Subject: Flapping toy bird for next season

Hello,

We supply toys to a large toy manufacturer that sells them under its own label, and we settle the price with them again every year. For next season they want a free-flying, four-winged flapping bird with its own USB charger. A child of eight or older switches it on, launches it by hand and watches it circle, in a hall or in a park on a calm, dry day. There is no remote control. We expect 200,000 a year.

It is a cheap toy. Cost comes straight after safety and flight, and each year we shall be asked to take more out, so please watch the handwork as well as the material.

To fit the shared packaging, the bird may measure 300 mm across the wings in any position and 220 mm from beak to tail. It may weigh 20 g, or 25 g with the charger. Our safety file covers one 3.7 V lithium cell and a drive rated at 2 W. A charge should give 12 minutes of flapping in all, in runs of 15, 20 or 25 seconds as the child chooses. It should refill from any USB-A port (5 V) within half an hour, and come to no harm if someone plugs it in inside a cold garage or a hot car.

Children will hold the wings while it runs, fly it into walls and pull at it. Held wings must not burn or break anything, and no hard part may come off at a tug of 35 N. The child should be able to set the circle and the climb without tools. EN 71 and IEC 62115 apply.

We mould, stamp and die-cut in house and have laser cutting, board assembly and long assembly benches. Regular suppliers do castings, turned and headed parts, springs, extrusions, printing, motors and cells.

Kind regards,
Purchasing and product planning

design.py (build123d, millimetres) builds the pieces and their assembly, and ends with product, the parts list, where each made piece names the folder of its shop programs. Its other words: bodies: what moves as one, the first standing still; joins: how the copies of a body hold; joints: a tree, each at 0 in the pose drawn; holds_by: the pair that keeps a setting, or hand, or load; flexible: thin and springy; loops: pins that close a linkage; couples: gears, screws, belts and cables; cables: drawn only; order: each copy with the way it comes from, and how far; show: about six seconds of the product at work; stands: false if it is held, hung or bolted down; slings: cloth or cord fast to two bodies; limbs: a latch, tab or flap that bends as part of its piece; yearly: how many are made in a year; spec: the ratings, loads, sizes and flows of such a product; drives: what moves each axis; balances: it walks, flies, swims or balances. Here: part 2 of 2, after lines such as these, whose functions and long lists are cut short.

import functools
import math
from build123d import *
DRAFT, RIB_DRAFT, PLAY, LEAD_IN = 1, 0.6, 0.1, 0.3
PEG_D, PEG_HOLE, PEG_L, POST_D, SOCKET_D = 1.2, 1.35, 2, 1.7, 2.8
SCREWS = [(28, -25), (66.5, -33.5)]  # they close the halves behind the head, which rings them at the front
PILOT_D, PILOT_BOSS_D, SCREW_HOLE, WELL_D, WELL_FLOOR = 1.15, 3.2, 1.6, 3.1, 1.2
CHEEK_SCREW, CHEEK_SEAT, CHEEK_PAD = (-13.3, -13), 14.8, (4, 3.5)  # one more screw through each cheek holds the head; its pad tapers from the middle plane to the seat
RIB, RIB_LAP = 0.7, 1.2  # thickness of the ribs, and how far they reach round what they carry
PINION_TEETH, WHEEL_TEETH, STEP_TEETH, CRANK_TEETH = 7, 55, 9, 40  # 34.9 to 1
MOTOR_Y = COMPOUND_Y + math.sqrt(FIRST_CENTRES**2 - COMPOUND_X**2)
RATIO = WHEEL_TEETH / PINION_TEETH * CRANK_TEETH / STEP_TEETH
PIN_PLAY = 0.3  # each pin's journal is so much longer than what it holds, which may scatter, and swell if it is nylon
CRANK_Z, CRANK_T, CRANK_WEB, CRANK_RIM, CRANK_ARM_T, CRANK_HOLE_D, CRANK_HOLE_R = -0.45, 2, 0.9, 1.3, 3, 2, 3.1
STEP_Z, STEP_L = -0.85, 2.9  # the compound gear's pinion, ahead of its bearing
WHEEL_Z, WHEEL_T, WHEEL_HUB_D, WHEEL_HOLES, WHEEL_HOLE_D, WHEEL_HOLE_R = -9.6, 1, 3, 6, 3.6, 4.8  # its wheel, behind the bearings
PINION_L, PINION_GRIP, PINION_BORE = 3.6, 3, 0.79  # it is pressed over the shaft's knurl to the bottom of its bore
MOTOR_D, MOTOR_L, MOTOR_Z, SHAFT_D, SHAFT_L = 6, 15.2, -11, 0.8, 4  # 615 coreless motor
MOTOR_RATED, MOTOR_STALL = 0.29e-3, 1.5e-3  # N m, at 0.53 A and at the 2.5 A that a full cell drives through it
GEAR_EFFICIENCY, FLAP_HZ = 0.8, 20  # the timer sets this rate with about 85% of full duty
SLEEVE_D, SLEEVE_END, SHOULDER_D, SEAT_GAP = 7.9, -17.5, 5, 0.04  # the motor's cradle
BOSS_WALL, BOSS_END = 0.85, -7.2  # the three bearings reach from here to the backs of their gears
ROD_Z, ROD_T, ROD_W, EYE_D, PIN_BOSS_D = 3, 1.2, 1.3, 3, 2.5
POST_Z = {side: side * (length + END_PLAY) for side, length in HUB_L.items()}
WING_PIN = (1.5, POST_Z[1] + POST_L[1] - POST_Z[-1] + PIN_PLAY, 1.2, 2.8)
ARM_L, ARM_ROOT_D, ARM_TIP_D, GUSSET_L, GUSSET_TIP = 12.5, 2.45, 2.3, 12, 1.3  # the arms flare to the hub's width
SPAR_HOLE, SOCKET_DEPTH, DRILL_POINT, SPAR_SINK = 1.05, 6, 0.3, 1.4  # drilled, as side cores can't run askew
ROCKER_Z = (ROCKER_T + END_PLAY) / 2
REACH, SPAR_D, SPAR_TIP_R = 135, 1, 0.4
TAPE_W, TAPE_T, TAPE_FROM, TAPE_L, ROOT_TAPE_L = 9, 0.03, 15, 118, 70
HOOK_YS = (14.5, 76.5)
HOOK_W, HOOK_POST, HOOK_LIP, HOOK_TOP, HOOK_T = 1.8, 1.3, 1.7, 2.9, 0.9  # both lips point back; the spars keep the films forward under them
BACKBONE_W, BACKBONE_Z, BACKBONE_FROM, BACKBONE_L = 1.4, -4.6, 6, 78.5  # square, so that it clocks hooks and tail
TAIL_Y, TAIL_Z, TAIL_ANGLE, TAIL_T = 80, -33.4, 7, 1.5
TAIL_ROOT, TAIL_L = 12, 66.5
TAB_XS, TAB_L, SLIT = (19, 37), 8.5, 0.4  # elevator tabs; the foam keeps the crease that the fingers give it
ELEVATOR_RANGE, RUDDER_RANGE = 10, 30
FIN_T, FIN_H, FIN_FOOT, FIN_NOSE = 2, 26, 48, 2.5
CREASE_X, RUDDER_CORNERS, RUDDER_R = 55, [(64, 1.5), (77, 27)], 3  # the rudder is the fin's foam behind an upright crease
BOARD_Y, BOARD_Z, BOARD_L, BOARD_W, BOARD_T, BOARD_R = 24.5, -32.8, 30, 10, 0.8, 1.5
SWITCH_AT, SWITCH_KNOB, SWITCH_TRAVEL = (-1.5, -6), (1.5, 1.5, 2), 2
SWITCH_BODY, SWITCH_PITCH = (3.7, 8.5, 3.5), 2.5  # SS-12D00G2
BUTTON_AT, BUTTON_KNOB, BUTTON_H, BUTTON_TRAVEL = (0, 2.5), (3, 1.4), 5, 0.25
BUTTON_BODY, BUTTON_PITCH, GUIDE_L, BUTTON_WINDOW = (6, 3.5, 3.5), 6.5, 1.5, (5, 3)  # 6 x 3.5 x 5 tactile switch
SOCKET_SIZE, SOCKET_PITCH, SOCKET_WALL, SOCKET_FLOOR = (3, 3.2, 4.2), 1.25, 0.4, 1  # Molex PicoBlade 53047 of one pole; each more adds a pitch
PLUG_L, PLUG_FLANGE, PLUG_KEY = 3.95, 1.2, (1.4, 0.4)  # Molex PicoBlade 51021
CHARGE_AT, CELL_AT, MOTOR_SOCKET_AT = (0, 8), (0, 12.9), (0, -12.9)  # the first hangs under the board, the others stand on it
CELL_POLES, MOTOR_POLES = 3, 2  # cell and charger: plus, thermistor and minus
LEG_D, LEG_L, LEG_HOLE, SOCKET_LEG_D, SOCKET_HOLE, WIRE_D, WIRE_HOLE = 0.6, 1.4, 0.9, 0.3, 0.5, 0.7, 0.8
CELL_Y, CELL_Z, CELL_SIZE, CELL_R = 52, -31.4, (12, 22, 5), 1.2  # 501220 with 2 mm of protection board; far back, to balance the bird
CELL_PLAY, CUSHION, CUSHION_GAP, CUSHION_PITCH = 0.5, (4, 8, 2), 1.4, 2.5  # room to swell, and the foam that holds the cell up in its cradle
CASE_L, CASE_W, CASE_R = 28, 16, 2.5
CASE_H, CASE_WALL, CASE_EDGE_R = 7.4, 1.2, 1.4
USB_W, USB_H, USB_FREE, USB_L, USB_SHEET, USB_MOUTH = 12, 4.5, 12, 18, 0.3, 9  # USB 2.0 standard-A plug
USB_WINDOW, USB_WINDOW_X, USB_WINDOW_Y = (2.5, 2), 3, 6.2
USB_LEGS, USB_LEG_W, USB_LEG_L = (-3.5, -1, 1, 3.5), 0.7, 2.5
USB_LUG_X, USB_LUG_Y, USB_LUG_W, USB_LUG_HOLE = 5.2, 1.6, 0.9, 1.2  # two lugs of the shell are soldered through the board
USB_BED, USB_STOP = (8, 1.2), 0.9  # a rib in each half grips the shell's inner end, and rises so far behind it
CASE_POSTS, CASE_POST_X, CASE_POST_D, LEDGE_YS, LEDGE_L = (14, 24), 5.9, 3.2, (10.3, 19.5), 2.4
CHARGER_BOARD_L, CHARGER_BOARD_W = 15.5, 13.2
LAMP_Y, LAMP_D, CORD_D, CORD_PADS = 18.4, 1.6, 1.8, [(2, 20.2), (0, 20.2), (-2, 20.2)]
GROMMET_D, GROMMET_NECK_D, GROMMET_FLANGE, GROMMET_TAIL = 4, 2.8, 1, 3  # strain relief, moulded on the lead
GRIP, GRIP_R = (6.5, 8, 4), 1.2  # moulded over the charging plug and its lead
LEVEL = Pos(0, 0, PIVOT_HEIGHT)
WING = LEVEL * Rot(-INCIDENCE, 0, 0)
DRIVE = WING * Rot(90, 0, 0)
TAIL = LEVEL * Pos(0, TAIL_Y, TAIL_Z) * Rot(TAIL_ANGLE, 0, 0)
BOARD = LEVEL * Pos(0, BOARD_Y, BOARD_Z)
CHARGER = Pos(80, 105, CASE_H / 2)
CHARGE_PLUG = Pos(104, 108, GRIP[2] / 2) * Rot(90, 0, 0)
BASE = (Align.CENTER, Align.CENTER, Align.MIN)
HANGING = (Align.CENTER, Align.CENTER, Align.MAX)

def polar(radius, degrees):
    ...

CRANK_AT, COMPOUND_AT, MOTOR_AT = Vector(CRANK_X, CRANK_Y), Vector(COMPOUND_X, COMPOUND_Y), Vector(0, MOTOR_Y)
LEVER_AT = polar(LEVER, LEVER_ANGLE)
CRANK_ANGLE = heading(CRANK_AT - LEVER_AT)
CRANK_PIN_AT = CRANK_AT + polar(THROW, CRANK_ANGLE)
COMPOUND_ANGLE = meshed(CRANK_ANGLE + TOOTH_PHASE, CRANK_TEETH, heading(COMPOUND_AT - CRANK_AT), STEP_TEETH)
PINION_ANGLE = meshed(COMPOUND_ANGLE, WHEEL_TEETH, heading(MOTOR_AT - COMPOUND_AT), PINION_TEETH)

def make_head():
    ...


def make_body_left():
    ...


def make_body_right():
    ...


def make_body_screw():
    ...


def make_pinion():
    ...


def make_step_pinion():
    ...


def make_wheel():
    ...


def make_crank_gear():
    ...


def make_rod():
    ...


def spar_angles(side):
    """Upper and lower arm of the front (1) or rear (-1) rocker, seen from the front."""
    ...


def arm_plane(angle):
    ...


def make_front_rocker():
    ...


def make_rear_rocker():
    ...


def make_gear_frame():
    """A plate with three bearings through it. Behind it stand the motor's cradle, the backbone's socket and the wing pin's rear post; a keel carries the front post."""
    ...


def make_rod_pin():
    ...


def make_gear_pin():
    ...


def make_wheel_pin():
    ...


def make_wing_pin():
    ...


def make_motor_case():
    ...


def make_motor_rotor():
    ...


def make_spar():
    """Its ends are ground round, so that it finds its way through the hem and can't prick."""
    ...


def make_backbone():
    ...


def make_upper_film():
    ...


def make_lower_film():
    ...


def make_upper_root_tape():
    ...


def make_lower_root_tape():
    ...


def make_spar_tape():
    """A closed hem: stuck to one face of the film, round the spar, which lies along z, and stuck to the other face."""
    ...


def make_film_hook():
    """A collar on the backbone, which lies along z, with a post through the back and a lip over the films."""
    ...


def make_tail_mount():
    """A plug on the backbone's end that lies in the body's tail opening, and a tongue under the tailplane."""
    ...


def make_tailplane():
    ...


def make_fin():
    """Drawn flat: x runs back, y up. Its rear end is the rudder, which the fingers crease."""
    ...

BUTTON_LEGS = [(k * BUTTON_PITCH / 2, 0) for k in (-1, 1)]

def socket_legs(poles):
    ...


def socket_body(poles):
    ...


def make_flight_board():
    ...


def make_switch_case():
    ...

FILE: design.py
def make_switch_knob():
    with BuildPart() as knob:
        with Locations((0, 0, GUIDE_L - SWITCH_BODY[2])):
            Box(*SWITCH_KNOB[:2], SWITCH_KNOB[2] + GUIDE_L, align=HANGING)
    return knob.part


def make_button_case():
    with BuildPart() as case:
        Box(*BUTTON_BODY, align=HANGING)
        with Locations(BUTTON_LEGS):
            Cylinder(LEG_D / 2, LEG_L, align=BASE)
            Box(2 * LEG_D, LEG_HOLE, LEG_L, align=HANGING)
        with Locations((0, 0, -BUTTON_BODY[2])):
            Box(*(size + PLAY for size in BUTTON_KNOB), GUIDE_L + BUTTON_TRAVEL, align=BASE, mode=Mode.SUBTRACT)
    return case.part


def make_button_plunger():
    with BuildPart() as plunger:
        with Locations((0, 0, -BUTTON_H)):
            Box(*BUTTON_KNOB, BUTTON_H - BUTTON_BODY[2] + GUIDE_L, align=BASE)
        chamfer(plunger.edges().group_by(Axis.Z)[0], 0.2)
    return plunger.part


def socket(poles):
    """It hangs under z = 0, with a keyway in one wall."""
    wide, thick, high = socket_body(poles)
    with BuildPart() as part:
        Box(wide, thick, high, align=HANGING)
        with Locations((0, 0, -SOCKET_FLOOR)):
            Box(wide - 2 * SOCKET_WALL, thick - 2 * SOCKET_WALL, high, align=HANGING, mode=Mode.SUBTRACT)
            with Locations((0, thick / 2)):
                Box(PLUG_KEY[0] + 2 * PLAY, 3 * SOCKET_WALL, high, align=HANGING, mode=Mode.SUBTRACT)
        with Locations([(x, y, LEG_L) for x, y in socket_legs(poles)]):
            Cylinder(SOCKET_LEG_D / 2, LEG_L + high - 0.6, align=HANGING)
    return part.part


def plug(poles):
    """Its flange hangs under z = 0, where it meets the socket's mouth; its contacts grip the socket's pins."""
    wide, thick, _ = socket_body(poles)
    with BuildPart() as part:
        Box(wide, thick, PLUG_FLANGE, align=HANGING)
        Box(wide - 2 * SOCKET_WALL - PLAY, thick - 2 * SOCKET_WALL - PLAY, PLUG_L - PLUG_FLANGE, align=BASE)
        Box(PLUG_KEY[0], (thick - PLAY) / 2 - SOCKET_WALL + PLUG_KEY[1], PLUG_L - PLUG_FLANGE, align=(Align.CENTER, Align.MIN, Align.MIN))
        with Locations(socket_legs(poles)):
            Cylinder(SOCKET_LEG_D / 2, PLUG_L, align=BASE, mode=Mode.SUBTRACT)
    return part.part


def make_charge_socket():
    return socket(CELL_POLES)


def make_cell_socket():
    return socket(CELL_POLES)


def make_motor_socket():
    return socket(MOTOR_POLES)


def make_cell_plug():
    return plug(CELL_POLES)


def make_motor_plug():
    return plug(MOTOR_POLES)


def make_cell():
    with BuildPart() as cell:
        Box(*CELL_SIZE)
        fillet(cell.edges().filter_by(Axis.Y), CELL_R)
    return cell.part


def make_cell_cushion():
    """As cut; three ribs in the belly squeeze it by 30%."""
    with BuildPart() as cushion:
        with BuildSketch():
            RectangleRounded(*CUSHION[:2], 1)
        extrude(amount=-CUSHION[2])
    return cushion.part


# ---------------------------------------------------------------- charger
USB_END = USB_L - USB_FREE
USB_LUGS = [(side * USB_LUG_X, USB_END + USB_LUG_Y) for side in (-1, 1)]
SHEATH_Y = CASE_L - CASE_WALL - PLAY - GROMMET_FLANGE


def case_ports():
    """The ways out for the USB plug and the lead."""
    with BuildPart() as ports:
        Box(USB_W + PLAY, 3 * CASE_WALL, USB_H + SEAT_GAP)
        with Locations((0, CASE_L)):
            Cylinder(GROMMET_NECK_D / 2, 3 * CASE_WALL, rotation=(90, 0, 0))
    return ports.part


def make_charger_case():
    """The lower half; the upper one is the same moulding turned over."""
    with BuildPart() as case:
        with BuildSketch():
            RectangleRounded(CASE_W, CASE_L, CASE_R, align=(Align.CENTER, Align.MIN))
        extrude(amount=-CASE_H / 2, taper=DRAFT)
        fillet(case.edges().group_by(Axis.Z)[0], CASE_EDGE_R)
        with BuildPart(mode=Mode.SUBTRACT) as room:
            with BuildSketch():
                with Locations((0, CASE_L / 2)):
                    RectangleRounded(CASE_W - 2 * CASE_WALL, CASE_L - 2 * CASE_WALL, CASE_R - CASE_WALL)
            extrude(amount=CASE_WALL - CASE_H / 2, taper=DRAFT)
            fillet(room.edges().group_by(Axis.Z)[0], CASE_WALL / 3)
        with Locations([(side * CASE_POST_X, y) for side in (-1, 1) for y in CASE_POSTS]):
            Cylinder(CASE_POST_D / 2, CASE_H / 2 - CASE_WALL / 2, align=HANGING)
        with Locations([(side * ((CASE_W - LEDGE_L) / 2 - CASE_WALL + 0.4), y, -(BOARD_T + PLAY) / 2) for side in (-1, 1) for y in LEDGE_YS]):
            Box(LEDGE_L, CASE_WALL, CASE_H / 2 - CASE_WALL, align=HANGING)
        with Locations((0, USB_END, CASE_WALL / 2 - CASE_H / 2)):
            bed = (CASE_H - CASE_WALL - USB_H - SEAT_GAP) / 2
            Box(*USB_BED, bed, align=(Align.CENTER, Align.MAX, Align.MIN))
            Box(USB_BED[0], RIB, bed + USB_STOP, align=(Align.CENTER, Align.MIN, Align.MIN))
        with Locations([(CASE_POST_X, y) for y in CASE_POSTS]):
            Cylinder(PEG_D / 2, PEG_L, align=BASE)
        chamfer(case.edges().group_by(Axis.Z)[-1], LEAD_IN)
        with Locations([(-CASE_POST_X, y) for y in CASE_POSTS]):
            Cylinder(PEG_HOLE / 2, PEG_L + LEAD_IN, align=HANGING, mode=Mode.SUBTRACT)
        add(case_ports(), mode=Mode.SUBTRACT)
        with Locations((0, LAMP_Y)):
            Hole(LAMP_D / 2)
    return case.part


def make_charger_board():
    with BuildPart() as board:
        with BuildSketch():
            with Locations((0, USB_END)):
                RectangleRounded(CHARGER_BOARD_W, CHARGER_BOARD_L, 0.5, align=(Align.CENTER, Align.MIN))
            with Locations([(side * (CASE_POST_X + 1), CASE_POSTS[0]) for side in (-1, 1)]):
                SlotCenterToCenter(2, CASE_POST_D + 4 * PLAY, mode=Mode.SUBTRACT)
            with Locations(CORD_PADS):
                Circle(WIRE_HOLE / 2, mode=Mode.SUBTRACT)
            with Locations(USB_LUGS):
                Circle(USB_LUG_HOLE / 2, mode=Mode.SUBTRACT)
        extrude(amount=BOARD_T)
    return board.part


def make_usb_plug():
    with BuildPart() as plug:
        with BuildSketch(Plane.XZ.offset(USB_FREE)):
            RectangleRounded(USB_W, USB_H, 0.5)
        extrude(amount=-USB_L)
        with BuildSketch(Plane.XZ.offset(USB_FREE)):
            Rectangle(USB_W - 2 * USB_SHEET, USB_H / 2 - USB_SHEET, align=(Align.CENTER, Align.MIN))
        extrude(amount=-USB_MOUTH, mode=Mode.SUBTRACT)
        with Locations([(x, USB_WINDOW_Y - USB_FREE, z) for x in (-USB_WINDOW_X, USB_WINDOW_X) for z in (-USB_H / 2, USB_H / 2)]):
            Box(*USB_WINDOW, 2 * USB_SHEET + PLAY, mode=Mode.SUBTRACT)
        with Locations([(x, USB_END, BOARD_T / 2) for x in USB_LEGS]):
            Box(USB_LEG_W, USB_LEG_L, USB_SHEET, align=(Align.CENTER, Align.MIN, Align.MIN))
        with Locations([(x, y, BOARD_T / 2) for x, y in USB_LUGS]):
            Box(USB_SHEET, 2 * USB_LUG_Y, LEG_L, align=BASE)
            Box(USB_SHEET, USB_LUG_W, LEG_L, align=HANGING)
    return plug.part


def make_lead_grommet():
    """Its neck lies in the case's wall, whose outer face is y = 0."""
    r, neck, bore, inside = GROMMET_D / 2, GROMMET_NECK_D / 2, CORD_D / 2, -CASE_WALL - PLAY
    with BuildPart() as grommet:
        with BuildSketch():
            Polygon((bore, inside - GROMMET_FLANGE), (r, inside - GROMMET_FLANGE), (r, inside), (neck, inside), (neck, PLAY), (r, PLAY),
                    (neck, GROMMET_TAIL), (bore, GROMMET_TAIL), align=None)
        revolve(axis=Axis.Y)
    return grommet.part


def make_charge_plug():
    """The fingers pull it by its grip, which ends in a strain relief."""
    contacts = plug(CELL_POLES)
    with BuildPart() as part:
        add(contacts)
        with BuildSketch(Plane.XY.offset(-PLUG_FLANGE)):
            RectangleRounded(GRIP[0], GRIP[2], GRIP_R)
        extrude(amount=-GRIP[1])
        with Locations((0, 0, -PLUG_FLANGE - GRIP[1])):
            Cone(GROMMET_NECK_D / 2, GROMMET_D / 2 - LEAD_IN, GROMMET_TAIL, align=HANGING)
    return part.part


# ---------------------------------------------------------------- places
ACROSS = Location(Plane.YZ)
FIN = TAIL * ACROSS
SCREW_PLACES = [*(Pos(WELL_FLOOR, y, z) for y, z in SCREWS),
                Pos(CHEEK_SEAT, *CHEEK_SCREW), Pos(-CHEEK_SEAT, *CHEEK_SCREW) * Rot(0, 0, 180)]  # two in the body, then the left and right cheek
CRANKS = [(1, CRANK_ANGLE), (-1, 180 - CRANK_ANGLE)]  # left, right
SPARS = [(side, angle) for side in (1, -1) for angle in spar_angles(side)]
PIN_SEAT = ROD_Z + ROD_T + PIN_PLAY / 2
FLIPPED = Rot(180, 0, 0)
CELL_SOCKET, MOTOR_SOCKET = (BOARD * Pos(*at, BOARD_T) * FLIPPED for at in (CELL_AT, MOTOR_SOCKET_AT))
PLUGGED = Pos(0, 0, -SOCKET_SIZE[2])


def drive_place(at, z, side=1, angle=0):
    return DRIVE * Pos(side * at.X, at.Y, z) * Rot(0, 0, angle)


def spar_place(side, angle):
    return DRIVE * Pos(0, 0, side * ROCKER_Z) * Location(arm_plane(angle))


def tape_place(side, angle):
    """The tape's flat runs back along the film, on its outer face."""
    outward = polar(1, angle + 90) * (1 if math.sin(math.radians(angle)) * math.cos(math.radians(angle)) > 0 else -1)
    back = Vector(0, 0, -1)
    return DRIVE * Pos(0, 0, side * ROCKER_Z) * Location(Plane(origin=polar(TAPE_FROM + TAPE_L / 2, angle), x_dir=back, z_dir=back.cross(outward)))


if __name__ == "__main__":
    crank_gear, rod, rod_pin, gear_pin = make_crank_gear(), make_rod(), make_rod_pin(), make_gear_pin()
    spar, spar_tape, film_hook, charger_case = make_spar(), make_spar_tape(), make_film_hook(), make_charger_case()
    body_screw = make_body_screw()
    assembly = Compound(children=[
        LEVEL * make_body_left(),  # Body left-1
        LEVEL * make_body_right(),  # Body right-1
        *[LEVEL * place * ACROSS * body_screw for place in SCREW_PLACES],  # Body screw
        LEVEL * make_head(),  # Head-1
        DRIVE * make_gear_frame(),  # Gear frame-1
        drive_place(MOTOR_AT, MOTOR_Z) * make_motor_case(),  # Motor case-1
        drive_place(MOTOR_AT, MOTOR_Z) * make_motor_rotor(),  # Motor rotor-1
        drive_place(MOTOR_AT, MOTOR_Z + SHAFT_L - PINION_GRIP, 1, PINION_ANGLE) * make_pinion(),  # Pinion-1
        drive_place(COMPOUND_AT, WHEEL_Z, 1, COMPOUND_ANGLE) * make_wheel(),  # Wheel-1
        drive_place(COMPOUND_AT, WHEEL_Z) * FLIPPED * make_wheel_pin(),  # Wheel pin-1
        drive_place(COMPOUND_AT, STEP_Z, 1, COMPOUND_ANGLE) * make_step_pinion(),  # Step pinion-1
        *[drive_place(CRANK_AT, CRANK_Z, side, angle) * crank_gear for side, angle in CRANKS],  # Crank gear
        *[drive_place(CRANK_AT, BOSS_END - PIN_PLAY / 2, side) * FLIPPED * gear_pin for side, _ in CRANKS],  # Gear pin
        *[drive_place(CRANK_PIN_AT, ROD_Z, side, angle + 180) * rod for side, angle in CRANKS],  # Rod
        *[drive_place(at, PIN_SEAT, side) * rod_pin for at in (CRANK_PIN_AT, LEVER_AT) for side in (1, -1)],  # Rod pin
        DRIVE * Pos(0, 0, ROCKER_Z) * make_front_rocker(),  # Front rocker-1
        DRIVE * Pos(0, 0, -ROCKER_Z) * make_rear_rocker(),  # Rear rocker-1
        DRIVE * Pos(0, 0, POST_Z[-1] + WING_PIN[1]) * make_wing_pin(),  # Wing pin-1
        *[spar_place(side, angle) * Pos(0, 0, ARM_L - SOCKET_DEPTH) * spar for side, angle in SPARS],  # Spar
        *[tape_place(side, angle) * spar_tape for side, angle in SPARS],  # Spar tape
        WING * make_upper_film(),  # Upper film-1
        WING * make_lower_film(),  # Lower film-1
        WING * make_upper_root_tape(),  # Upper root tape-1
        WING * make_lower_root_tape(),  # Lower root tape-1
        DRIVE * Pos(0, BACKBONE_Z, -BACKBONE_FROM - BACKBONE_L) * make_backbone(),  # Backbone-1
        DRIVE * Pos(0, BACKBONE_Z, -HOOK_YS[0]) * film_hook,  # Front hook-1
        DRIVE * Pos(0, BACKBONE_Z, -HOOK_YS[1]) * film_hook,  # Rear hook-1
        TAIL * make_tail_mount(),  # Tail mount-1
        TAIL * make_tailplane(),  # Tailplane-1
        FIN * make_fin(),  # Fin-1
        BOARD * make_flight_board(),  # Flight board-1
        BOARD * Pos(*SWITCH_AT) * make_switch_case(),  # Switch case-1
        BOARD * Pos(*SWITCH_AT) * Pos(0, SWITCH_TRAVEL / 2) * make_switch_knob(),  # Switch knob-1
        BOARD * Pos(*BUTTON_AT) * make_button_case(),  # Button case-1
        BOARD * Pos(*BUTTON_AT) * make_button_plunger(),  # Button plunger-1
        BOARD * Pos(*CHARGE_AT) * make_charge_socket(),  # Charge socket-1
        CELL_SOCKET * make_cell_socket(),  # Cell socket-1
        CELL_SOCKET * PLUGGED * make_cell_plug(),  # Cell plug-1
        MOTOR_SOCKET * make_motor_socket(),  # Motor socket-1
        MOTOR_SOCKET * PLUGGED * make_motor_plug(),  # Motor plug-1
        LEVEL * Pos(0, CELL_Y, CELL_Z) * make_cell(),  # Cell-1
        LEVEL * Pos(0, CELL_Y, CELL_Z - CELL_SIZE[2] / 2) * make_cell_cushion(),  # Cell cushion-1
        CHARGER * charger_case,  # Charger case-1
        CHARGER * Rot(0, 180, 0) * charger_case,  # Charger case-2
        CHARGER * Pos(0, 0, -BOARD_T / 2) * make_charger_board(),  # Charger board-1
        CHARGER * make_usb_plug(),  # USB plug-1
        CHARGER * Pos(0, CASE_L) * make_lead_grommet(),  # Lead grommet-1
        CHARGE_PLUG * make_charge_plug(),  # Charge plug-1
    ])


def spot(place, x=0, y=0, z=0):
    return [round(v, 4) for v in (place * Pos(x, y, z)).position]


def way(place, x, y, z):
    return [round(v, 6) for v in (place * Pos(x, y, z)).position - place.position]


def hinge(name, on, moves, place):
    return {"name": name, "type": "hinge", "on": on, "moves": moves, "at": spot(place), "axis": FORWARD}


def put(copies, direction=None, travel=20):
    step = {"put": copies if isinstance(copies, list) else [copies]}
    return {**step, "from": direction, "travel": travel} if direction else step


def wing_steps(pair, spars):
    """A film with its root tape is hemmed flat on a template, dropped over both hooks and drawn forward.
    Its spars then slide through the hems into their sockets, and are glued in both; they keep the film from going back off the hooks."""
    hemming = [put(f"{pair} film-1"), put(f"{pair} root tape-1", way(DRIVE, 0, 1 if pair == "Upper" else -1, 0)),
               *[{"put": [f"Spar tape-{k}"], "in_place": "wound"} for k in spars]]  # folded once round a wire of the template
    return [{"group": f"{pair} wing", "steps": hemming},
            {"put": [f"@{pair} wing"], "path": [way(DRIVE, 0, 0, -HOOK_LIP - PLAY), way(DRIVE, 0, 60, 0)]},
            *[put(f"Spar-{k}", way(spar_place(*SPARS[k - 1]), 0, 0, 1), REACH) for k in spars]]


FORWARD, BACKWARD, UPWARD = way(DRIVE, 0, 0, 1), way(DRIVE, 0, 0, -1), way(DRIVE, 0, 1, 0)
BLUE, WHITE = "#2fb0dc plastic", "white plastic"
CORES = {MOTOR_POLES: ("red plastic", "black plastic"), CELL_POLES: ("red plastic", "white plastic", "black plastic")}
TAPE = "clear PET adhesive tape 9 x 0.03"
MOTOR = "coreless DC motor 615, 3.7 V 0.53 A, 47700 rpm, with leads and knurled shaft"
SWITCH = "slide switch SS-12D00G2 SPDT, 0.3 A"
BUTTON = "tactile push button 6 x 3.5 x 5, with return spring"
CRANK_RATED, CRANK_STALL = (round(torque * RATIO * GEAR_EFFICIENCY, 4) for torque in (MOTOR_RATED, MOTOR_STALL))

product = {
    "name": "Self-flying eBird, four-wing flapping bird",
    "yearly": 200000,
    "balances": True,  # it flies
    "stands": False,  # it has no feet: it is held and launched by hand
    "pieces": {
        "Body left": {"folder": "body_left", "material": "PP", "finish": BLUE},
        "Body right": {"folder": "body_right", "material": "PP", "finish": BLUE},
        "Head": {"folder": "head", "material": "PP", "finish": BLUE},
        "Gear frame": {"folder": "gear_frame", "material": "PA6", "finish": WHITE},
        "Pinion": {"folder": "pinion", "material": "PA6", "finish": WHITE},
        "Wheel": {"folder": "wheel", "material": "acetal (POM)", "finish": WHITE},
        "Step pinion": {"folder": "step_pinion", "material": "PA6", "finish": WHITE},
        "Crank gear": {"folder": "crank_gear", "material": "acetal (POM)", "finish": WHITE},
        "Rod": {"folder": "rod", "material": "acetal (POM)", "finish": WHITE},
        "Front rocker": {"folder": "front_rocker", "material": "PA6", "finish": WHITE},
        "Rear rocker": {"folder": "rear_rocker", "material": "PA6", "finish": WHITE},
        "Rod pin": {"folder": "rod_pin", "material": "stainless steel 420", "finish": "stainless steel"},
        "Gear pin": {"folder": "gear_pin", "material": "stainless steel 420", "finish": "stainless steel"},
        "Wheel pin": {"folder": "wheel_pin", "material": "stainless steel 420", "finish": "stainless steel"},
        "Wing pin": {"folder": "wing_pin", "material": "stainless steel 420", "finish": "stainless steel"},
        "Upper film": {"folder": "upper_film", "material": "PET", "finish": "#8cc6f0 plastic", "flexible": True},
        "Lower film": {"folder": "lower_film", "material": "PET", "finish": "#d6dae6 translucent plastic", "flexible": True},
        "Front hook": {"folder": "film_hook", "material": "PA6", "finish": WHITE},
        "Rear hook": {"folder": "film_hook", "material": "PA6", "finish": BLUE},
        "Tail mount": {"folder": "tail_mount", "material": "PA6", "finish": BLUE},
        "Tailplane": {"folder": "tailplane", "material": "foam", "finish": "#9cc2f2 plastic"},
        "Fin": {"folder": "fin", "material": "foam", "finish": WHITE},
        "Cell cushion": {"folder": "cell_cushion", "material": "foam", "finish": "black rubber"},
        "Flight board": {"folder": "flight_board", "material": "FR4", "finish": "green plastic"},
        "Charger case": {"folder": "charger_case", "material": "ABS", "finish": "black plastic"},
        "Charger board": {"folder": "charger_board", "material": "FR4", "finish": "green plastic"},
        "USB plug": {"bought": "USB 2.0 standard-A plug for board edge, with through-hole shell lugs, 5 V 1.5 A", "finish": "nickel steel", "grams": 2},
        "Charge plug": {"bought": "Molex PicoBlade 51021-0300 plug with a moulded grip, on a three-core lead, 1 A", "finish": "black plastic", "grams": 0.3},
        "Lead grommet": {"bought": "strain relief, moulded on the three-core lead", "material": "TPE", "finish": "black rubber", "grams": 0.04},

        "Body screw": {"bought": "TAPPING 1.4x6"},
        "Spar": {"bought": "pultruded carbon rod 1 x 128.5, ends rounded", "material": "carbon fibre", "finish": "black plastic", "grams": 0.15},
        "Backbone": {"bought": "pultruded square carbon rod 1.4 x 1.4 x 78.5", "material": "carbon fibre", "finish": "black plastic", "grams": 0.23},
        "Spar tape": {"bought": TAPE + ", dry along its middle", "material": "PET", "finish": "clear", "grams": 0.04, "flexible": True},
        "Upper root tape": {"bought": TAPE, "material": "PET", "finish": "clear", "grams": 0.02, "flexible": True},
        "Lower root tape": {"bought": TAPE, "material": "PET", "finish": "clear", "grams": 0.02, "flexible": True},
        "Motor case": {"bought": MOTOR, "material": "steel", "finish": "nickel steel", "grams": 1.74},
        "Motor rotor": {"bought": MOTOR, "material": "steel", "finish": "steel", "grams": 0.06},
        "Cell": {"bought": "fast-charge lithium polymer cell 5 x 12 x 22, 3.7 V 80 mAh, charge 3C, discharge 15C (30C for 1 s), "
                           "with protection circuit, 10k thermistor and leads", "finish": "aluminium", "grams": 2.3},
        "Switch case": {"bought": SWITCH, "finish": "nickel steel", "grams": 0.2},
        "Switch knob": {"bought": SWITCH, "finish": "black plastic", "grams": 0.02},
        "Button case": {"bought": BUTTON, "finish": "black plastic", "grams": 0.12},
        "Button plunger": {"bought": BUTTON, "finish": "black plastic", "grams": 0.02},
        "Charge socket": {"bought": "Molex PicoBlade 53047-0310 socket, 1.25 mm, 1 A", "finish": WHITE, "grams": 0.08},
        "Cell socket": {"bought": "Molex PicoBlade 53047-0310 socket for the cell, 1.25 mm, 1 A", "finish": WHITE, "grams": 0.08},
        "Motor socket": {"bought": "Molex PicoBlade 53047-0210 socket, 1.25 mm, 1 A", "finish": WHITE, "grams": 0.06},
        "Cell plug": {"bought": "Molex PicoBlade 51021-0300 plug, 1 A", "finish": WHITE, "grams": 0.07},
        "Motor plug": {"bought": "Molex PicoBlade 51021-0200 plug, 1 A", "finish": WHITE, "grams": 0.05},
    },
    "bodies": {
        "body": ["Body left-1"],
        "rotor": ["Motor rotor-1", "Pinion-1"],
        "compound gear": ["Wheel-1", "Wheel pin-1", "Step pinion-1"],
        "left crank": ["Crank gear-1", "Gear pin-1", "Rod pin-1"],
        "right crank": ["Crank gear-2", "Gear pin-2", "Rod pin-2"],
        "left rod": ["Rod-1"],
        "right rod": ["Rod-2"],
        "front rocker": ["Front rocker-1", "Rod pin-3", "Spar-1", "Spar-2", "Spar tape-1", "Spar tape-2"],
        "rear rocker": ["Rear rocker-1", "Rod pin-4", "Spar-3", "Spar-4", "Spar tape-3", "Spar tape-4"],
        "switch knob": ["Switch knob-1"],
        "button": ["Button plunger-1"],
    },
    "joins": [
        ["Head-1", "Body left-1", "snap"],
        ["Head-1", "Body right-1", "snap"],
        ["Motor case-1", "Gear frame-1", "glue"],
        ["Pinion-1", "Motor rotor-1", "press"],
        ["Gear pin-1", "Crank gear-1", "press"],
        ["Gear pin-2", "Crank gear-2", "press"],
        ["Wheel pin-1", "Wheel-1", "press"],
        ["Wheel pin-1", "Step pinion-1", "press"],
        ["Wing pin-1", "Gear frame-1", "press"],
        ["Rod pin-1", "Crank gear-1", "press"],
        ["Rod pin-2", "Crank gear-2", "press"],
        ["Rod pin-3", "Front rocker-1", "press"],
        ["Rod pin-4", "Rear rocker-1", "press"],
        *[[f"Spar-{k}", "Front rocker-1" if k < 3 else "Rear rocker-1", "glue"] for k in (1, 2, 3, 4)],
        *[[f"Spar tape-{k}", f"Spar-{k}", "glue"] for k in (1, 2, 3, 4)],
        *[[f"Spar tape-{k}", "Upper film-1" if k % 2 else "Lower film-1", "glue"] for k in (1, 2, 3, 4)],
        ["Upper root tape-1", "Upper film-1", "glue"],
        ["Lower root tape-1", "Lower film-1", "glue"],
        *[[copy, "Backbone-1", "glue"] for copy in ("Gear frame-1", "Front hook-1", "Rear hook-1", "Tail mount-1")],
        ["Tailplane-1", "Tail mount-1", "glue"],
        ["Fin-1", "Tailplane-1", "glue"],
        *[[copy, "Flight board-1", "solder"] for copy in ("Switch case-1", "Button case-1", "Charge socket-1", "Cell socket-1", "Motor socket-1")],
        ["Cell plug-1", "Cell socket-1", "press"],
        ["Motor plug-1", "Motor socket-1", "press"],
        ["USB plug-1", "Charger board-1", "solder"],
        ["Cell cushion-1", "Cell-1", "glue"],
        ["Charger case-1", "Charger case-2", "glue"],  # solvent cement
    ],
    "joints": [
        hinge("crank", "body", "left crank", drive_place(CRANK_AT, CRANK_Z)),
        hinge("second crank", "body", "right crank", drive_place(CRANK_AT, CRANK_Z, -1)),
        hinge("compound gear", "body", "compound gear", drive_place(COMPOUND_AT, WHEEL_Z)),
        hinge("motor", "body", "rotor", drive_place(MOTOR_AT, MOTOR_Z)),
        hinge("left rod", "left crank", "left rod", drive_place(CRANK_PIN_AT, ROD_Z + ROD_T / 2)),
        hinge("right rod", "right crank", "right rod", drive_place(CRANK_PIN_AT, ROD_Z + ROD_T / 2, -1)),
        hinge("front rocker", "body", "front rocker", DRIVE * Pos(0, 0, ROCKER_Z)),
        hinge("rear rocker", "body", "rear rocker", DRIVE * Pos(0, 0, -ROCKER_Z)),
        {"name": "power switch", "type": "slide", "on": "body", "moves": "switch knob", "at": spot(BOARD, *SWITCH_AT, -SWITCH_BODY[2]), "axis": [0, -1, 0],
         "range": [0, SWITCH_TRAVEL], "holds_by": ["Switch knob-1", "Switch case-1"]},
        {"name": "mode button", "type": "slide", "on": "body", "moves": "button", "at": spot(BOARD, *BUTTON_AT, -BUTTON_BODY[2]), "axis": [0, 0, 1],
         "range": [0, BUTTON_TRAVEL], "holds_by": "hand"},
    ],
    "loops": [
        {"between": ["left rod", "front rocker"], "at": spot(drive_place(LEVER_AT, ROD_Z + ROD_T / 2)), "axis": FORWARD},
        {"between": ["right rod", "rear rocker"], "at": spot(drive_place(LEVER_AT, ROD_Z + ROD_T / 2, -1)), "axis": FORWARD},
    ],
    "couples": [
        {"follows": "second crank", "drive": "crank", "ratio": -1, "between": ["Crank gear-2", "Crank gear-1"]},
        {"follows": "compound gear", "drive": "crank", "ratio": -CRANK_TEETH / STEP_TEETH, "between": ["Step pinion-1", "Crank gear-1"]},
        {"follows": "motor", "drive": "compound gear", "ratio": -WHEEL_TEETH / PINION_TEETH, "between": ["Pinion-1", "Wheel-1"]},
    ],
    "drives": [{"joint": "crank", "by": ["Motor case-1", "Motor rotor-1"], "speed": 360 * FLAP_HZ,
                "rated": CRANK_RATED, "peak": CRANK_STALL}],
    "slings": [["Upper film-1", "front rocker", "rear rocker"], ["Lower film-1", "front rocker", "rear rocker"]],
    "limbs": [
        {"name": "rudder", "of": "Fin-1",
         "box": [[CREASE_X, -1, -FIN_T], [RUDDER_CORNERS[1][0] + 1, RUDDER_CORNERS[1][1] + 1, FIN_T]],
         "at": spot(FIN, CREASE_X, FIN_H / 2), "axis": way(FIN, 0, 1, 0), "range": [-RUDDER_RANGE, RUDDER_RANGE]},
        *({"name": f"{name} elevator", "of": "Tailplane-1",
         "box": [[min(side * x for x in TAB_XS), TAIL_L - TAB_L, -TAIL_T - 1], [max(side * x for x in TAB_XS), TAIL_L + 1, 1]],
         "at": spot(TAIL, side * sum(TAB_XS) / 2, TAIL_L - TAB_L, -TAIL_T / 2), "axis": [1, 0, 0], "range": [-ELEVATOR_RANGE, ELEVATOR_RANGE]}
        for name, side in (("left", 1), ("right", -1))),
    ],
    # Cell rail: 3.7 V, 1.2 A continuous, by three wires and their plug to J1 of the flight board; the cell's own circuit cuts off when flat or shorted.
    # Motor: 0.3 A in flight, 0.53 A rated; by two wires and their plug from J2, through the fuse F1, the switches Q2 and Q1 (5.7 A) and the shunt R1, with D1 across it.
    # Blocked wings: the timer reads R1 in every pulse, holds the mean current to 0.8 A, and ends the run after 0.3 s at that limit.
    # Should it fail, F1 (0.75 A, resets itself) trips on the 2 to 2.5 A of the stalled motor.
    # Timer rail: 3.7 V, 5 mA, through the slide switch, which carries no motor current; with the switch off, Q2 cuts the motor whatever Q1 does.
    # Button: one to three presses start a run of 15, 20 or 25 s, and a further press stops it; the timer's firmware is left out
    # the third core reads the cell's thermistor, and the charge pauses under 10 and over 45 deg C.
    "cables": [
        *[{"d": WIRE_D, "finish": finish, "through": [
            ["body", spot(LEVEL, x, CELL_Y - CELL_SIZE[1] / 2 + 1.2, CELL_Z + CELL_SIZE[2] / 2), [0, 0, 1]],
            ["body", spot(LEVEL, x, 39.8, -23), [0, -1, 0]],
            ["body", spot(CELL_SOCKET * PLUGGED, x, 0, -PLUG_FLANGE), [0, 0, -1]]]} for (x, _), finish in zip(socket_legs(CELL_POLES), CORES[CELL_POLES])],
        *[{"d": WIRE_D, "finish": finish, "through": [
            ["body", spot(DRIVE, x, MOTOR_Y, MOTOR_Z - MOTOR_L), BACKWARD],
            ["body", spot(LEVEL, x, 23.4, -21.3), [0, 0, -1]],
            ["body", spot(LEVEL, x, 20.5, -24), [0, -1, 0]],
            ["body", spot(LEVEL, x, 14.5, -23), [0, -1, 0]],
            ["body", spot(MOTOR_SOCKET * PLUGGED, x, 0, -PLUG_FLANGE), [0, 0, -1]]]} for (x, _), finish in zip(socket_legs(MOTOR_POLES), CORES[MOTOR_POLES])],
        *[{"d": WIRE_D, "finish": finish, "through": [
            ["body", spot(CHARGER, x, y, BOARD_T / 2), [0, 1, 1]],
            ["body", spot(CHARGER, x / 5, SHEATH_Y, -0.2 if x else 0.4), [0, 1, 0]]]} for (x, y), finish in zip(CORD_PADS, CORES[CELL_POLES])],
        {"d": CORD_D, "finish": "black rubber", "through": [
            ["body", spot(CHARGER, 0, SHEATH_Y, 0), [0, 1, 0]],
            ["body", spot(CHARGER, 0, CASE_L + GROMMET_TAIL, 0), [0, 1, 0]],
            ["body", spot(CHARGER, 12, CASE_L + 16, CORD_D - CASE_H / 2), [1, 0, 0]],
            ["body", spot(CHARGE_PLUG, 0, 0, -PLUG_FLANGE - GRIP[1] - GROMMET_TAIL), [0, -1, 0]]]},
    ],
    "order": [
        {"group": "motor", "steps": [put(["Motor case-1", "Motor rotor-1"]), put("Pinion-1", FORWARD, 8)]},
        {"group": "wheel", "steps": [put("Wheel-1"), put("Wheel pin-1", BACKWARD)]},
        {"group": "chassis", "steps": [
            put("Gear frame-1"),
            put("Gear pin-1", BACKWARD),  # the pins stand in their bearings, and pilot the gears that are pressed on them
            put("Crank gear-1", FORWARD),
            put("Gear pin-2", BACKWARD),
            put("Crank gear-2", FORWARD),
            put("@wheel", BACKWARD),
            put("Step pinion-1", FORWARD),
            put("@motor", BACKWARD),
            put("Rear rocker-1", UPWARD),
            put("Front rocker-1", UPWARD),
            put("Wing pin-1", FORWARD),
            put(["Rod-1", "Rod-2"], FORWARD),
            put([f"Rod pin-{k}" for k in (1, 2, 3, 4)], FORWARD),
            put("Backbone-1", BACKWARD),
            put("Front hook-1", BACKWARD, 80),
            put("Rear hook-1", BACKWARD),
            put("Tail mount-1", BACKWARD),
        ]},
        {"group": "board", "steps": [
            put("Flight board-1"),
            put(["Switch case-1", "Switch knob-1"], [0, 0, -1]),
            put(["Button case-1", "Button plunger-1"], [0, 0, -1]),
            put("Charge socket-1", [0, 0, -1]),
            put(["Cell socket-1", "Motor socket-1"], [0, 0, 1]),
        ]},
        put("Body right-1"),
        put("@chassis", [1, 0, 0], 40),
        put("@board", [1, 0, 0], 25),
        {"group": "cell", "steps": [put("Cell-1"), put("Cell cushion-1", [0, 0, -1], 5)]},
        put("@cell", [1, 0, 0], 25),
        {"put": ["Cell plug-1", "Motor plug-1"], "path": [[0, 0, PLUG_L], [25, 0, 0]]},
        put("Body left-1", [1, 0, 0], 30),
        put(["Body screw-1", "Body screw-2"], [1, 0, 0]),
        put("Tailplane-1", way(TAIL, 0, 0, 1)),
        put("Fin-1", way(TAIL, 0, 0, 1)),
        *wing_steps("Lower", (2, 4)),
        *wing_steps("Upper", (1, 3)),
        put("Head-1", [0, -1, 0]),
        put("Body screw-3", [1, 0, 0]),
        put("Body screw-4", [-1, 0, 0]),
        {"group": "charger board", "steps": [put("Charger board-1"), put("USB plug-1", [0, 0, 1])]},
        put("Charger case-1", [0, 0, 1], 10),
        put("@charger board", [0, 0, 1], 10),
        put("Lead grommet-1", [0, 0, 1], 10),
        put("Charger case-2", [0, 0, 1], 10),
        put("Charge plug-1", [0, 0, 1], 10),
    ],
    "show": [
        {"move": {"rudder": RUDDER_RANGE, "left elevator": ELEVATOR_RANGE, "right elevator": ELEVATOR_RANGE, "power switch": SWITCH_TRAVEL}, "seconds": 0.8},
        {"move": {"mode button": BUTTON_TRAVEL}, "seconds": 0.2},
        {"move": {"mode button": 0}, "seconds": 0.2},
        {"move": {"crank": 4 * 360}, "seconds": 4.4, "steady": True},
        {"move": {"rudder": -RUDDER_RANGE / 2, "left elevator": 0, "right elevator": 0}, "seconds": 0.6},
    ],
    "spec": {
        "grams": 22,
        "volts": 3.7, "watts": 2, "run_hours": 0.2,  # the motor's rated input; flight takes about 1.1 W
        "work": [{"drive": "crank", "by": "motor", "out": "front rocker", "travel": 32, "newtons": 9, "rated": round(1000 * CRANK_RATED, 1)}],  # the air's load, in N mm
        "loads": [{"on": "Wing pin-1", "newtons": 14, "way": way(DRIVE, 0, -1, 0), "at": spot(DRIVE, 0, 0, ROD_Z + ROD_T / 2)},  # both rods, as the wings reverse
                  {"joint": "crank", "newton_metres": CRANK_STALL}],  # wings held, before the timer cuts the current
    },
}
